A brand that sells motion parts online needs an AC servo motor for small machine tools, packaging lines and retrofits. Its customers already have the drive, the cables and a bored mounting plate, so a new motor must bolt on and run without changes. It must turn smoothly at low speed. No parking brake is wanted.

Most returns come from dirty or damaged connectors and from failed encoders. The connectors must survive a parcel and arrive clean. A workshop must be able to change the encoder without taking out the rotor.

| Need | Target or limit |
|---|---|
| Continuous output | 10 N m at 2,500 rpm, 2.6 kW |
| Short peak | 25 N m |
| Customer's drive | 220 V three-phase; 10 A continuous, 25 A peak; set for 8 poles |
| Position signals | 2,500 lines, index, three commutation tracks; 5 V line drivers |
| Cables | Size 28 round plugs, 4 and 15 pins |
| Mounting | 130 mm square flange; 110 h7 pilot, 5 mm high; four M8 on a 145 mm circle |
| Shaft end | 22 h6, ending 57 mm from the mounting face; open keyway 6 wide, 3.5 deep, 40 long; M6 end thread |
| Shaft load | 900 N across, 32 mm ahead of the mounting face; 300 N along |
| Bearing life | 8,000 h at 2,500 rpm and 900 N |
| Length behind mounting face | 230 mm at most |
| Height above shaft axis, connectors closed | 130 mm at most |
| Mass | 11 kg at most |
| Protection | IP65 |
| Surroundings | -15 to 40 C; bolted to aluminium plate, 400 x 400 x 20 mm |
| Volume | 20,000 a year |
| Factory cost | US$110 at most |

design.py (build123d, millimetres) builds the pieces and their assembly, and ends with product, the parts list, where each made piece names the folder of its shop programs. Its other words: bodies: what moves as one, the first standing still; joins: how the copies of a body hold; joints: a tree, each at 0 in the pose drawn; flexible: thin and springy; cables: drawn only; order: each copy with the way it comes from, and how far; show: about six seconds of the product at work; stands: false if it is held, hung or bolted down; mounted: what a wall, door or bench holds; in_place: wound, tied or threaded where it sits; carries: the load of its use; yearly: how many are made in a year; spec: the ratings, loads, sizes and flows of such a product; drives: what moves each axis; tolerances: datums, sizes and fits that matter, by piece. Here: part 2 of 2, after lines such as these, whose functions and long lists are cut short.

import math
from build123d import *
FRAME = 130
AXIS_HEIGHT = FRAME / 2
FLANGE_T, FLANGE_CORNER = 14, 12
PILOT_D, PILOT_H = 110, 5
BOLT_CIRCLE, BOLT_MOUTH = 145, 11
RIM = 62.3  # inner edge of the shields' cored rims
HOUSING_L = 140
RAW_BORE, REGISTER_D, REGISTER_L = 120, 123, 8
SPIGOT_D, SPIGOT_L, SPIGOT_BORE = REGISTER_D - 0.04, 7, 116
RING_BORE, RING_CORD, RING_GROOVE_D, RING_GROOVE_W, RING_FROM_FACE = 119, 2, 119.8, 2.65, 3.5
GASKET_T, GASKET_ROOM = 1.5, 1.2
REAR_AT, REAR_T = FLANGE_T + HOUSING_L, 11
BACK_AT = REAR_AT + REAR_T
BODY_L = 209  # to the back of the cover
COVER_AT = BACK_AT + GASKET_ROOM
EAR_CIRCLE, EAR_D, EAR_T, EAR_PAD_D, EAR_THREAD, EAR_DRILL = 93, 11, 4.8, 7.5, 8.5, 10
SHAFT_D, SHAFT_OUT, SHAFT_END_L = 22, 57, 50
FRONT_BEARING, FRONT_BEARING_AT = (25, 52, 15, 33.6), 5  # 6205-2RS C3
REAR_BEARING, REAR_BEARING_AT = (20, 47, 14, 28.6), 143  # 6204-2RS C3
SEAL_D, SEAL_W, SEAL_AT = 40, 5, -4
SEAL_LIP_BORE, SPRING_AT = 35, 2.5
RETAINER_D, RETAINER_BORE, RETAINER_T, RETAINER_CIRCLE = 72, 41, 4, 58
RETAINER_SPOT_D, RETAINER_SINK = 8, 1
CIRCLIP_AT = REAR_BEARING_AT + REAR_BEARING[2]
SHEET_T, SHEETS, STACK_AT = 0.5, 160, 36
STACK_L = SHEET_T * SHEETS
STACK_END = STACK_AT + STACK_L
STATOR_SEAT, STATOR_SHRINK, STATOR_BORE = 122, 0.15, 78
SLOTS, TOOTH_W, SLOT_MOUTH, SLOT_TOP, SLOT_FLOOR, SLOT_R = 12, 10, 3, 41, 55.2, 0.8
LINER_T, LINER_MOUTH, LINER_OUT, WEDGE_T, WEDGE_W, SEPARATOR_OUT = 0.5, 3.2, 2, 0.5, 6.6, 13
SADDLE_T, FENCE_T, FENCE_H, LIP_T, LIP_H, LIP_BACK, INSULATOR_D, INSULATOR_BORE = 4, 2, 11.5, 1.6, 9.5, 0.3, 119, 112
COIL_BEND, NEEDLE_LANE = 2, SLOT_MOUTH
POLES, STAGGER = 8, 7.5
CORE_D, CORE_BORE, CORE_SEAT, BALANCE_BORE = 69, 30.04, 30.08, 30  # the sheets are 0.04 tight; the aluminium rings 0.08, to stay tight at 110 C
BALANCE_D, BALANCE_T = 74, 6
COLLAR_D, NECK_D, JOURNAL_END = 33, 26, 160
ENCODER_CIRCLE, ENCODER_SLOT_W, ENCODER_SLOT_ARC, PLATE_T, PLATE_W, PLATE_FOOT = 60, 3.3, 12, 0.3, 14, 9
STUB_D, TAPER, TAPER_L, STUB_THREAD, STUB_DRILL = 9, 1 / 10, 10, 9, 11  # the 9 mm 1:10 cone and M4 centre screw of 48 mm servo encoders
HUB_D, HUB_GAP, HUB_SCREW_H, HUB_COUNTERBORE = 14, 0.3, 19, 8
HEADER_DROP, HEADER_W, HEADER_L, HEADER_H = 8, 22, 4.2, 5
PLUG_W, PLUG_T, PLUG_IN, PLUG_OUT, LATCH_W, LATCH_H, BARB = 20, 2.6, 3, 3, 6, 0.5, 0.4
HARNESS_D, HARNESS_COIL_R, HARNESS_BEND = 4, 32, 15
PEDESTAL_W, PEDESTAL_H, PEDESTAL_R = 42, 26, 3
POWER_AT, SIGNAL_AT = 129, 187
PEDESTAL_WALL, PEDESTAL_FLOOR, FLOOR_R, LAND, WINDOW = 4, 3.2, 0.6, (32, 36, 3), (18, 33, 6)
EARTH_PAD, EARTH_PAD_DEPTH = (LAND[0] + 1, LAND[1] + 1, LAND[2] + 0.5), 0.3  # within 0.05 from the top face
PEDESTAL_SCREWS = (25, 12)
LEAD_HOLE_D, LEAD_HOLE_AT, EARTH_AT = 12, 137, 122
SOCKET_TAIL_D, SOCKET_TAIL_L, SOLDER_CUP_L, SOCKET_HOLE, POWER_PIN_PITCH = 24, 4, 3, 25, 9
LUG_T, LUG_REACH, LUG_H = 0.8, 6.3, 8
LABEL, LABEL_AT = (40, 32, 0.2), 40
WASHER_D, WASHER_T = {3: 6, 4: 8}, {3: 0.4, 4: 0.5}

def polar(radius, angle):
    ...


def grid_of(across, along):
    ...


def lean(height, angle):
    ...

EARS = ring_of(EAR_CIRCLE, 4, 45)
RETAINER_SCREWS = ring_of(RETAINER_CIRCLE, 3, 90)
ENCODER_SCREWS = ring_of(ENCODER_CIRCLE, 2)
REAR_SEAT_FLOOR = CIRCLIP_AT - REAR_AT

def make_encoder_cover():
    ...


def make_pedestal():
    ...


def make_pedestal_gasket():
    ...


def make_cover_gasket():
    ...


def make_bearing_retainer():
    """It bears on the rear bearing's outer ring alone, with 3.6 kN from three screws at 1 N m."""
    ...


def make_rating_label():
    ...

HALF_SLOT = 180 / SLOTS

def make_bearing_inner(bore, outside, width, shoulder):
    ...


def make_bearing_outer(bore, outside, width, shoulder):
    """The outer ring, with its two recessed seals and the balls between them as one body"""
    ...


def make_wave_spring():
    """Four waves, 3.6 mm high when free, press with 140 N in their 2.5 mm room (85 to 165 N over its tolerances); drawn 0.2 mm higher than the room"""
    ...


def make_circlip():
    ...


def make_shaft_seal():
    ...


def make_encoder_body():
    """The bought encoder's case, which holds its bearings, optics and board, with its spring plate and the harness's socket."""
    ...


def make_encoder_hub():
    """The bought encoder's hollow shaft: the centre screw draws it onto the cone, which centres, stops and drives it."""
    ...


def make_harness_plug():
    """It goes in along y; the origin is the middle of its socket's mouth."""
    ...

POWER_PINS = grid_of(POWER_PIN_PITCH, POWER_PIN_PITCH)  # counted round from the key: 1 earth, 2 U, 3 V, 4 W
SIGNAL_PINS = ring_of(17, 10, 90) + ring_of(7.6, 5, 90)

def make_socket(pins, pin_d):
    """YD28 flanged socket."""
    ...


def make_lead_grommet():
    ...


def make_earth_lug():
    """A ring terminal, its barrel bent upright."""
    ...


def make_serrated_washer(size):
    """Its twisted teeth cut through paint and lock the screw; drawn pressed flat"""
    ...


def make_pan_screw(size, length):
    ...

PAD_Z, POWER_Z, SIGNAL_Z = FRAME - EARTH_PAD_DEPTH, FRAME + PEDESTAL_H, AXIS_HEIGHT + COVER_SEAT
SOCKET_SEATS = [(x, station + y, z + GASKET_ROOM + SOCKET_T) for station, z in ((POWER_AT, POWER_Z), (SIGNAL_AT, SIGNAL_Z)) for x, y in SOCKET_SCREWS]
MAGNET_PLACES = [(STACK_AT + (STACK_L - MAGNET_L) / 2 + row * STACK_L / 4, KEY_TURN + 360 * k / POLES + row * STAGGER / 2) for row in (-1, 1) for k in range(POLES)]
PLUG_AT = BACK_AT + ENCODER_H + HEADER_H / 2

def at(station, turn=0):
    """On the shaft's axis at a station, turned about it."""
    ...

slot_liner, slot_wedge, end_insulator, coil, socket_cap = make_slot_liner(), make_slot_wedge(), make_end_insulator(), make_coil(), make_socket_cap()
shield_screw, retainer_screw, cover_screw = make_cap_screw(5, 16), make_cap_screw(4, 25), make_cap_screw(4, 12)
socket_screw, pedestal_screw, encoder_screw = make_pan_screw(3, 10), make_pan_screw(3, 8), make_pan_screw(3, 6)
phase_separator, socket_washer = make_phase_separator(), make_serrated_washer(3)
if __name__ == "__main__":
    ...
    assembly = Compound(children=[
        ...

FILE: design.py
        at(REAR_BEARING_AT) * make_bearing_inner(*REAR_BEARING),  # Rear bearing inner-1
        at(REAR_BEARING_AT) * make_bearing_outer(*REAR_BEARING),  # Rear bearing outer-1
        at((SPRING_AT + FRONT_BEARING_AT) / 2) * make_wave_spring(),  # Wave washer-1
        at(CIRCLIP_AT) * make_circlip(),  # Circlip-1
        at(REAR_BEARING_AT - RETAINER_T) * make_bearing_retainer(),  # Bearing retainer-1
        *[at(BACK_AT - RETAINER_SINK) * Pos(x, y) * retainer_screw for x, y in RETAINER_SCREWS],  # Retainer screw
        at(SEAL_AT) * make_shaft_seal(),  # Shaft seal-1
        at(BACK_AT) * make_encoder_body(),  # Encoder body-1
        at(BACK_AT) * make_encoder_hub(),  # Encoder hub-1
        at(BACK_AT + HUB_SCREW_H) * cover_screw,  # Encoder centre screw-1
        *[at(BACK_AT + PLATE_T) * Pos(x, y) * encoder_screw for x, y in ENCODER_SCREWS],  # Encoder screw
        at(PLUG_AT) * Pos(0, -HEADER_DROP - HEADER_L) * make_harness_plug(),  # Harness plug-1
        at(BACK_AT) * make_cover_gasket(),  # Cover gasket-1
        at(COVER_AT) * make_encoder_cover(),  # Encoder cover-1
        *[at(COVER_AT + EAR_T) * Pos(x, y) * cover_screw for x, y in EARS],  # Cover screw
        Pos(0, LEAD_HOLE_AT, PAD_Z) * make_lead_grommet(),  # Lead grommet-1
        Pos(0, EARTH_AT, PAD_Z) * make_earth_lug(),  # Earth lug-1
        Pos(0, EARTH_AT, PAD_Z + LUG_T) * make_serrated_washer(4),  # Earth washer-1
        Pos(0, EARTH_AT, PAD_Z + LUG_T + WASHER_T[4]) * make_pan_screw(4, 5),  # Earth screw-1
        Pos(0, POWER_AT, FRAME) * make_pedestal_gasket(),  # Pedestal gasket-1
        Pos(0, POWER_AT, FRAME) * make_pedestal(),  # Pedestal-1
        *[Pos(x, POWER_AT + y, FRAME + PEDESTAL_FLOOR) * pedestal_screw for x, y in grid_of(*PEDESTAL_SCREWS)],  # Pedestal screw
        Pos(0, POWER_AT, POWER_Z + GASKET_ROOM) * make_socket(POWER_PINS, 3),  # Power socket-1
        Pos(0, SIGNAL_AT, SIGNAL_Z + GASKET_ROOM) * make_socket(SIGNAL_PINS, 1.5),  # Encoder socket-1
        Pos(0, POWER_AT, POWER_Z) * socket_cap,  # Socket cap-1
        Pos(0, SIGNAL_AT, SIGNAL_Z) * socket_cap,  # Socket cap-2
        *[Pos(x, y, z) * socket_washer for x, y, z in SOCKET_SEATS],  # Socket washer
        *[Pos(x, y, z + WASHER_T[3]) * socket_screw for x, y, z in SOCKET_SEATS],  # Socket screw
        Pos(0, LABEL_AT, FRAME) * make_rating_label(),  # Rating label-1
    ])


# ---------------------------------------------------------------- product

FRONT, REAR, UP, DOWN = [0, -1, 0], [0, 1, 0], [0, 0, 1], [0, 0, -1]


def copies(piece, last, first=1):
    return [f"{piece}-{k}" for k in range(first, last + 1)]


def put(names, way, travel):
    return {"put": names if isinstance(names, list) else [names], "from": way, "travel": travel}


def stacked(sheets):
    return [{"put": sheets[:1]}, *[put(sheet, REAR, 2) for sheet in sheets[1:]]]


def with_washers(kind, last, first=1):
    """Screws that go in from above, each with its washer already on it."""
    return [step for k in range(first, last + 1) for step in (
        {"group": f"{kind} fixing {k}", "steps": [{"put": [f"{kind} screw-{k}"]}, put(f"{kind} washer-{k}", DOWN, 15)]}, put(f"@{kind} fixing {k}", UP, 35))]


def spot(radius, angle, station):
    x, y = polar(radius, angle)
    return [-x, station, AXIS_HEIGHT + y]


def outward(angle):
    x, y = polar(1, angle)
    return [-x, 0, y]


def wire(d, colour, *way):
    return {"d": d, "finish": f"{colour} plastic", "through": [["frame", point, heading] for point, heading in way]}


def coil_end(radius, angle):
    """Where a wire leaves the rear end turns of a coil."""
    return spot(radius, angle, STACK_END + SADDLE_T + lean(radius, HALF_SLOT) - NEEDLE_LANE / 2 - TOOTH_W / 2 - LINER_T)


def jumper(colour, radius, start, end, end_radius=None):
    """A sleeved link from one coil's finish to another coil, laced behind the end turns."""
    end_radius, laced = end_radius or radius, STACK_END + SADDLE_T + 13.5
    arc = [start + 15 * k for k in range(1, (end - start) // 15)]
    return wire(1.8, colour, (coil_end(radius, start + 3), REAR), *[(spot((radius + end_radius) / 2, a, laced), outward(a + 90)) for a in arc], (coil_end(end_radius, end - 3), FRONT))


def service_loop(start, pin):
    """A lead's way through the pedestal to its solder cup, with slack to solder it while the socket is held aside."""
    x, y = POWER_PINS[pin - 1]
    points = [start, *([u, POWER_AT + v, FRAME + w] for u, v, w in SERVICE_LOOPS[pin - 1]), [x, POWER_AT + y, POWER_Z + CUPS]]
    headings = [list((Vector(*after) - Vector(*before)).normalized()) for before, after in zip(points, points[2:])]
    return zip(points, [UP, *headings, UP])


def phase_lead(colour, radius, tooth, through, pin):
    """From a phase's first coil through the grommet to the socket."""
    x, y = through[0], LEAD_HOLE_AT + through[1]
    return wire(LEAD_D, colour, (coil_end(radius, tooth - 3), REAR), ([x, y, FRAME - 5], UP), *service_loop([x, y, FRAME], pin))


def harness():
    """From the plug once and a third round the encoder and up to the socket: 320 mm, so that the cover lies on the bench while the plug goes in."""
    drop = HEADER_DROP + HEADER_L + PLUG_OUT
    bend = (HARNESS_COIL_R ** 2 - drop ** 2) / (2 * HARNESS_COIL_R)
    rise = math.sqrt((HARNESS_COIL_R + HARNESS_BEND) ** 2 - HARNESS_BEND ** 2)
    first, last, steps = -math.degrees(math.atan2(drop, bend)), 360 + math.degrees(math.atan2(rise, HARNESS_BEND)), 12
    coil = [(first + (last - first) * k / steps, PLUG_AT + (SIGNAL_AT - PLUG_AT) * k / steps) for k in range(steps + 1)]
    lead = [([polar(bend, angle)[0] - bend, PLUG_AT, AXIS_HEIGHT - drop - polar(bend, angle)[1]], outward(angle - 90)) for angle in (0, 45, 90)]
    return wire(HARNESS_D, "grey", *lead, *[(spot(HARNESS_COIL_R, angle, station), outward(angle + 90)) for angle, station in coil],
                (spot(rise, 90, SIGNAL_AT), UP), ([0, SIGNAL_AT, SIGNAL_Z + CUPS], UP))


CUPS = GASKET_ROOM - SOCKET_TAIL_L - SOLDER_CUP_L
LEAD_D = 2  # 1.5 mm2 in PTFE
# Where each pin's slack lies, from the middle of the pedestal's foot
SERVICE_LOOPS = [[(-0.5, -8.5, 19.5), (-10, -13.5, 14.5), (-4, -13.5, 3.5), (9.5, -9, 6.5)], [(-7, 7, 16.5), (-14.5, -5.5, 19), (-10, -10, 7.5), (-2, -1.5, 7)],
                 [(-5, -6.5, 12.5), (8, -13, 10), (13.5, 3.5, 8), (-2.5, 5.5, 7.5)], [(-1, 14.5, 13.5), (-12, 9, 16.5), (-12, -1.5, 9.5), (0.5, -4, 10)]]
# Phases U, V, W: colour, radius of the links, first tooth, place in the grommet, pin
PHASES = [("black", 43.5, 60, (-1.6, 1), 2), ("blue", 47, 90, (0, -1.8), 3), ("brown", 50.5, 120, (1.6, 1), 4)]
STATOR_STACK, ROTOR_STACK, MAGNETS = copies("Stator lamination", SHEETS), copies("Rotor lamination", SHEETS), copies("Rotor magnet", 2 * POLES)
COILS, LINERS, WEDGES, SEPARATORS = (copies(piece, SLOTS) for piece in ("Stator coil", "Slot liner", "Slot wedge", "Phase separator"))
BLACK = "#26262a paint"
ENCODER = "hollow-shaft incremental encoder, 48 mm, 9 mm 1:10 cone, 2500 lines with index and 8-pole UVW, RS-422, 5 V 160 mA, 6000 rpm, 100 C"

product = {
    "name": "AC servo motor, 130 frame, 10 N m",
    "yearly": 20000,
    "pieces": {
        "Housing": {"folder": "housing", "material": "aluminium 6063-T6", "finish": BLACK},
        # The front shield's edge and recess are black too, and only its turned faces bright
        "Front shield": {"folder": "front_shield", "material": "aluminium A380", "finish": "aluminium", "inside": BLACK},
        "Rear shield": {"folder": "rear_shield", "material": "aluminium A380", "finish": BLACK},
        "Encoder cover": {"folder": "encoder_cover", "material": "aluminium A380", "finish": BLACK},
        "Pedestal": {"folder": "pedestal", "material": "aluminium A380", "finish": BLACK},
        # The flat gaskets are drawn at their free thickness, 0.3 mm into what squeezes them
        "Cover gasket": {"folder": "cover_gasket", "material": "rubber NBR", "finish": "black rubber"},
        "Pedestal gasket": {"folder": "pedestal_gasket", "material": "rubber NBR", "finish": "black rubber"},
        "Bearing retainer": {"folder": "bearing_retainer", "material": "structural steel S355", "finish": "zinc steel"},
        "Rating label": {"folder": "rating_label", "material": "PET", "finish": "white plastic"},
        "Stator lamination": {"folder": "stator_lamination", "material": "electrical steel M400-50A", "finish": "steel"},
        "Slot liner": {"folder": "slot_liner", "material": "PET", "finish": "#efe9d5 plastic"},
        "Phase separator": {"folder": "phase_separator", "material": "PET", "finish": "#efe9d5 plastic"},
        "Slot wedge": {"folder": "slot_wedge", "material": "PET", "finish": "#efe9d5 plastic"},
        "End insulator": {"folder": "end_insulator", "material": "PPS-GF40", "finish": "#e8e4d8 plastic"},
        "Shaft": {"folder": "shaft", "material": "steel C45", "finish": "steel"},
        "Rotor lamination": {"folder": "rotor_lamination", "material": "electrical steel M400-50A", "finish": "steel"},
        "Balance ring": {"folder": "balance_ring", "material": "aluminium 6061-T6", "finish": "aluminium"},
        # The maker buys the wire and the tape by the spool, and winds the coils and the band
        "Stator coil": {"bought": "enamelled copper winding wire 2 x 0.85 mm, class F, 30 turns", "material": "copper", "finish": "copper", "grams": 65},
        "Rotor magnet": {"bought": "NdFeB N38UH arc magnet 39.5 x 24 x 3.5, nickel plated", "material": "neodymium", "finish": "chrome", "grams": 21},
        "Retaining band": {"bought": "resin-impregnated glass banding tape 0.2 x 20, two layers", "material": "glass fibre", "finish": "#c9b56a plastic", "grams": 14},
        "Front bearing inner": {"bought": "BEARING 6205"},
        "Front bearing outer": {"bought": "BEARING 6205"},
        "Rear bearing inner": {"bought": "BEARING 6204"},
        "Rear bearing outer": {"bought": "BEARING 6204"},
        "Wave washer": {"bought": "bearing preload wave washer 43.7 x 51.7 x 0.6, free height 3.6, 140 N at 2.5", "material": "spring steel", "finish": "blackened steel", "grams": 2.8, "flexible": True},
        "Circlip": {"bought": "circlip DIN 471 20 x 1.2", "material": "spring steel", "finish": "blackened steel", "grams": 1.3, "flexible": True},
        "Shaft seal": {"bought": "radial shaft lip seal TC 25 x 40 x 5, NBR", "material": "rubber NBR", "finish": "black rubber", "grams": 8},
        "Shield O-ring": {"bought": f"ORING {RING_BORE}x{RING_CORD}", "material": "rubber NBR"},
        "Encoder body": {"bought": ENCODER, "material": "aluminium", "finish": "aluminium", "grams": 85},
        "Encoder hub": {"bought": ENCODER, "material": "stainless steel", "finish": "stainless steel", "grams": 20},
        # Connectors are listed with the material of their shells; their contacts are plated copper alloy
        "Harness plug": {"bought": "JST GH plug GHR-15V-S, 15 way, 1 A", "material": "PA6", "finish": "white plastic", "grams": 0.4},
        "Power socket": {"bought": "YD28 flanged circular socket, 4 pins, 500 V 25 A", "material": "zinc", "finish": BLACK, "grams": 65},
        "Encoder socket": {"bought": "YD28 flanged circular socket, 15 pins, 250 V 5 A", "material": "zinc", "finish": BLACK, "grams": 65},
        "Socket cap": {"bought": "YD28 dust cap with strap and flange gasket", "material": "rubber NBR", "finish": "black rubber", "grams": 8},
        "Lead grommet": {"bought": "rubber grommet 8 x 12 x 4", "material": "silicone", "finish": "black rubber", "grams": 0.8},
        "Earth lug": {"bought": "serrated ring terminal M4, 1.5 mm2", "material": "copper", "finish": "zinc steel", "grams": 0.8},
        "Earth washer": {"bought": "serrated lock washer DIN 6798 A 4.3", "material": "spring steel", "finish": "zinc steel", "grams": 0.14},
        "Socket washer": {"bought": "serrated lock washer DIN 6798 A 3.2", "material": "spring steel", "finish": "zinc steel", "grams": 0.06},
        # Screws with a serrated washer carry the earth and go in dry; all others take medium thread locker
        "Shield screw": {"bought": "ISO4762 M5x16", "finish": "stainless steel"},
        "Retainer screw": {"bought": "ISO4762 M4x25"},
        "Cover screw": {"bought": "ISO4762 M4x12"},
        "Socket screw": {"bought": "ISO7045 M3x10", "finish": "blackened steel"},
        "Pedestal screw": {"bought": "ISO7045 M3x8"},
        "Encoder screw": {"bought": "ISO7045 M3x6"},
        "Encoder centre screw": {"bought": "ISO4762 M4x12"},
        "Earth screw": {"bought": "ISO7045 M4x5"},
    },
    "bodies": {
        "frame": ["Housing-1"],
        "rotor": ["Shaft-1", *ROTOR_STACK, *MAGNETS, "Retaining band-1", *copies("Balance ring", 2), "Front bearing inner-1", "Rear bearing inner-1", "Circlip-1",
                  "Encoder hub-1", "Encoder centre screw-1"],
    },
    "joins": [
        # Bonding varnish holds the sheets of each stack together
        *[[sheet, following, "glue"] for stack in (STATOR_STACK, ROTOR_STACK) for sheet, following in zip(stack, stack[1:])],
        # The stator is not pressed but shrunk in: it drops into the housing at 160 C with 0.2 of play
        *[[sheet, "Housing-1", "press"] for sheet in STATOR_STACK],
        # Each half of the rotor stack is pressed on whole, with its tabs in the shaft's keyway
        *[[sheet, "Shaft-1", "press"] for sheet in ROTOR_STACK],
        # Class F impregnating resin bonds the winding and its insulation
        ["End insulator-1", STATOR_STACK[0], "glue"], ["End insulator-2", STATOR_STACK[-1], "glue"],
        *[[coil, "End insulator-2", "glue"] for coil in COILS],
        *[[liner, coil, "glue"] for liner, coil in zip(LINERS, COILS)],
        *[[wedge, liner, "glue"] for wedge, liner in zip(WEDGES, LINERS)],
        *[[separator, coil, "glue"] for separator, coil in zip(SEPARATORS, COILS)],
        *[[tile, ROTOR_STACK[SHEETS // 4 + SHEETS // 2 * (k // POLES)], "glue"] for k, tile in enumerate(MAGNETS)],
        *[["Retaining band-1", tile, "glue"] for tile in MAGNETS],
        # The balance rings and the bearings go on warm and shrink tight
        *[[ring, "Shaft-1", "press"] for ring in (*copies("Balance ring", 2), "Front bearing inner-1", "Rear bearing inner-1")],
        ["Shaft seal-1", "Front shield-1", "press"], ["Harness plug-1", "Encoder body-1", "snap"],
        ["Rating label-1", "Housing-1", "glue"],
    ],
    "joints": [{"name": "shaft", "type": "hinge", "on": "frame", "moves": "rotor", "at": [0, 0, AXIS_HEIGHT], "axis": FRONT}],
    "drives": [{"joint": "shaft", "by": ["Stator coil-1", "Rotor magnet-1"], "rated": 10, "peak": 25, "speed": 2500 * 6, "brake": False}],
    # Rails, both from the servo drive in its cabinet, which also has the fuses, limits the current and does the emergency stop:
    #   220 V three-phase, 10 A rated, 25 A peak: power socket pins 2, 3, 4 -> leads U, V, W (1.5 mm2) -> four coils in series a phase -> star point.
    #     120 turns a phase give 71 V per 1,000 rpm and 0.77 ohm between leads when cold; when hot, 10.8 N m at 10 A and 25.4 N m at 25 A.
    #     Pin 1 -> earth lead -> lug, washer and screw on the housing's bare pad -> the pedestal's faced land -> four screws and serrated washers -> the socket's shell.
    #     Shields and cover are earthed through their machined, unpainted seats.
    #   5 V, 160 mA: encoder socket pins 2, 3 -> 15-core harness -> plug -> encoder.
    #     Pins 4 to 15 bring back A, B, Z, U, V, W as RS-422 pairs; pin 1 is the shield. There is no brake, fan or temperature sensor.
    "cables": [
        *[phase_lead(*phase) for phase in PHASES],
        *[jumper(colour, radius, tooth + 90 * k, tooth + 90 * (k + 1)) for colour, radius, tooth, _, _ in PHASES for k in range(3)],
        *[jumper("white", a[1], a[2] + 270, b[2] + 276, b[1]) for a, b in zip(PHASES, PHASES[1:])],
        wire(LEAD_D, "#9acd32", *service_loop([LUG_REACH, EARTH_AT, FRAME + LUG_H], 1)),
        harness(),
    ],
    "order": [
        # A needle winder lays each coil on its insulated tooth; the 2.5 mm needle runs in the slot's 3 mm mouth and lane, which separator and wedge then close
        {"group": "stator", "steps": [
            *stacked(STATOR_STACK), put(LINERS, REAR, 90), put("End insulator-1", FRONT, 15), put("End insulator-2", REAR, 15),
            {"put": COILS, "in_place": "wound"}, put(SEPARATORS, REAR, 110), put(WEDGES, REAR, 100)]},
        {"group": "front half", "steps": stacked(ROTOR_STACK[:SHEETS // 2])},
        {"group": "rear half", "steps": stacked(ROTOR_STACK[SHEETS // 2:])},
        # The magnets are glued on only when the bare core and its rings are fast on the shaft
        {"group": "rotor", "steps": [
            {"put": ["Shaft-1"]}, put("Balance ring-1", REAR, 160), put("@front half", REAR, 150), put("@rear half", REAR, 110), put("Balance ring-2", REAR, 70),
            *[put(tile, outward(turn), 10) for tile, (_, turn) in zip(MAGNETS, MAGNET_PLACES)],
            {"put": ["Retaining band-1"], "in_place": "wound"},  # the rotor is then cured, magnetised, and balanced by drilling its rings
            put(["Front bearing inner-1", "Front bearing outer-1"], FRONT, 85), put("Bearing retainer-1", REAR, 45),
            put(["Rear bearing inner-1", "Rear bearing outer-1"], REAR, 45), put("Circlip-1", REAR, 30),
            {"group": "rear shield", "steps": [{"put": ["Rear shield-1"]}, put("Shield O-ring-2", FRONT, 15)]},
            put("@rear shield", REAR, 45), put(copies("Retainer screw", 3), REAR, 45)]},
        {"group": "front shield", "steps": [{"put": ["Front shield-1"]}, put("Shield O-ring-1", REAR, 15), put("Wave washer-1", REAR, 25)]},
        # Each cap's gasket slips over the socket's tail, and the strap bends round to bring the cap on top
        {"group": "power socket", "steps": [{"put": ["Power socket-1"]}, {"put": ["Socket cap-1"], "in_place": "opened"}]},
        {"group": "encoder socket", "steps": [{"put": ["Encoder socket-1"]}, {"put": ["Socket cap-2"], "in_place": "opened"}]},
        {"group": "cover", "steps": [{"put": ["Encoder cover-1"]}, put("@encoder socket", UP, 25), *with_washers("Socket", 8, 5)]},
        {"put": ["Housing-1"]}, put("@stator", REAR, 140), put("Lead grommet-1", UP, 15),
        put("@rotor", REAR, 220), put(copies("Shield screw", 8, 5), REAR, 40),
        put("@front shield", FRONT, 90), put(copies("Shield screw", 4), FRONT, 30), put("Shaft seal-1", FRONT, 70),
        put("Earth lug-1", UP, 15), *with_washers("Earth", 1),
        put("Pedestal gasket-1", UP, 15), put("Pedestal-1", UP, 20), put(copies("Pedestal screw", 4), UP, 35),
        put("@power socket", UP, 20), *with_washers("Socket", 4),
        # With the rotor held at electrical zero by direct current, the hub is turned to its index and drawn onto the cone; the plate's slots give the last few degrees
        put(["Encoder body-1", "Encoder hub-1"], REAR, 25), put("Encoder centre screw-1", REAR, 30), put(copies("Encoder screw", 2), REAR, 40),
        put("Cover gasket-1", REAR, 40), put("Harness plug-1", DOWN, 10), put("@cover", REAR, 40), put(copies("Cover screw", 4), REAR, 55), put("Rating label-1", UP, 10),
    ],
    "show": [{"move": {"shaft": 90}, "seconds": 0.8}, {"move": {"shaft": 180}, "seconds": 0.8}, {"move": {"shaft": 1620}, "seconds": 2.6, "steady": True}, {"move": {"shaft": 0}, "seconds": 2}],
    "stands": False,
    "mounted": ["Front shield-1"],
    "carries": [{"on": ["Shaft-1"], "newtons": 900}],
    # The spigots have 0.02 to 0.10 of play, so the rotor stands within 0.11 of the stator's axis in its 0.6 gap, and the O-rings keep 0.3 of squeeze.
    # Four lengths held to 0.05 and the bearings' widths leave the wave washer 2.3 to 2.95 of room.
    "tolerances": {
        "Front shield": {"general": "ISO 2768-mK", "datums": [[0, -RIM, FLANGE_T], [SPIGOT_D / 2, 0, FLANGE_T + 1]], "features": [
            *[{"at": [SPIGOT_D / 2, 0, FLANGE_T + z], "size": "js7"} for z in (1, SPIGOT_L - 1.5)],
            {"at": [RING_GROOVE_D / 2, 0, FLANGE_T + RING_FROM_FACE], "size": "js9"},
            {"at": [PILOT_D / 2, 0, -PILOT_H / 2], "size": "h7", "position": 0.04},
            {"at": [SEAL_D / 2, 0, SEAL_AT + SEAL_W / 2], "size": "H8", "position": 0.05},
            {"at": [FRONT_BEARING[1] / 2, 0, FRONT_BEARING_AT + 7], "size": "H7", "position": 0.03, "ra": 0.8},
            {"at": [FRONT_BEARING[1] / 2 - 2, 0, SPRING_AT], "place": 0.05}]},
        "Rear shield": {"general": "ISO 2768-mK", "datums": [[0, -RIM, 0], [SPIGOT_D / 2, 0, -1]], "features": [
            *[{"at": [SPIGOT_D / 2, 0, -z], "size": "js7"} for z in (1, SPIGOT_L - 1.5)],
            {"at": [RING_GROOVE_D / 2, 0, -RING_FROM_FACE], "size": "js9"},
            {"at": [REAR_BEARING[1] / 2, 0, REAR_SEAT_FLOOR - 7], "size": "H7", "position": 0.03, "ra": 0.8},
            {"at": [REAR_BEARING[1] / 2 - 2, 0, REAR_SEAT_FLOOR], "place": 0.05},
            {"at": [0, -ENCODER_CIRCLE / 2, REAR_T], "place": 0.1}]},
        "Housing": {"general": "ISO 2768-mK", "datums": [[0, -RIM - 1, HOUSING_L], [STATOR_SEAT / 2, 0, HOUSING_L / 2]], "features": [
            {"at": [STATOR_SEAT / 2, 0, HOUSING_L / 2], "size": [-0.04, 0]},
            *[{"at": [REGISTER_D / 2, 0, z], "size": "H7", "position": 0.04} for z in (REGISTER_L / 2, HOUSING_L - REGISTER_L / 2)],
            {"at": [0, -RIM - 1, 0], "place": 0.05}]},
        "Shaft": {"general": "ISO 2768-mK", "datums": [[NECK_D / 2 - 1, 0, REAR_BEARING_AT], [REAR_BEARING[0] / 2, 0, REAR_BEARING_AT + 7]], "features": [
            {"at": [SHAFT_D / 2, 0, -SHAFT_OUT / 2], "size": "h6", "position": 0.02, "ra": 0.8},
            {"at": [FRONT_BEARING[0] / 2, 0, FRONT_BEARING_AT], "size": "js5", "ra": 0.4},
            {"at": [COLLAR_D / 2 - 1, 0, FRONT_BEARING_AT + FRONT_BEARING[2]], "place": 0.05},
            {"at": [CORE_SEAT / 2, 0, STACK_AT + STACK_L / 2], "size": "js5"},
            {"at": [REAR_BEARING[0] / 2, 0, REAR_BEARING_AT + 7], "size": "js5", "ra": 0.4},
            {"at": [STUB_D / 2, 0, BACK_AT], "size": "js6", "position": 0.02, "ra": 0.8}]},  # the cone is ground with this stub, to a ring gauge within 0.1 along the axis
        "Pedestal": {"general": "ISO 2768-mK", "datums": [[PEDESTAL_W / 2 - 2, 0, GASKET_ROOM]], "features": [{"at": [LAND[0] / 2 - 2, 0, -EARTH_PAD_DEPTH], "place": 0.05}]},
        "Balance ring": {"general": "ISO 2768-mK", "features": [{"at": [BALANCE_BORE / 2, 0, BALANCE_T / 2], "size": "H7"}]},
    },
    "spec": {
        "size": [FRAME, SHAFT_OUT + BODY_L, None],
        "grams": 9800,
        "mates": [["Front shield-1", f"PCD {BOLT_CIRCLE}"], ["Shaft-1", "M6"]],
        "volts": 220, "watts": 2600, "ip": 65, "rpm": 2500, "celsius": [-15, 40],
        "ambient": 80,  # the air round the encoder at rated load in a room of 40 C
        "loads": [{"joint": "shaft", "newton_metres": 25}, {"on": "Shaft-1", "newtons": 900, "way": [0, 0, -1], "at": [0, SHAFT_END_L / 2 - SHAFT_OUT, AXIS_HEIGHT]},
                  {"on": "Shaft-1", "newtons": 300, "way": REAR, "at": [0, -SHAFT_OUT, AXIS_HEIGHT]}],
    },
}
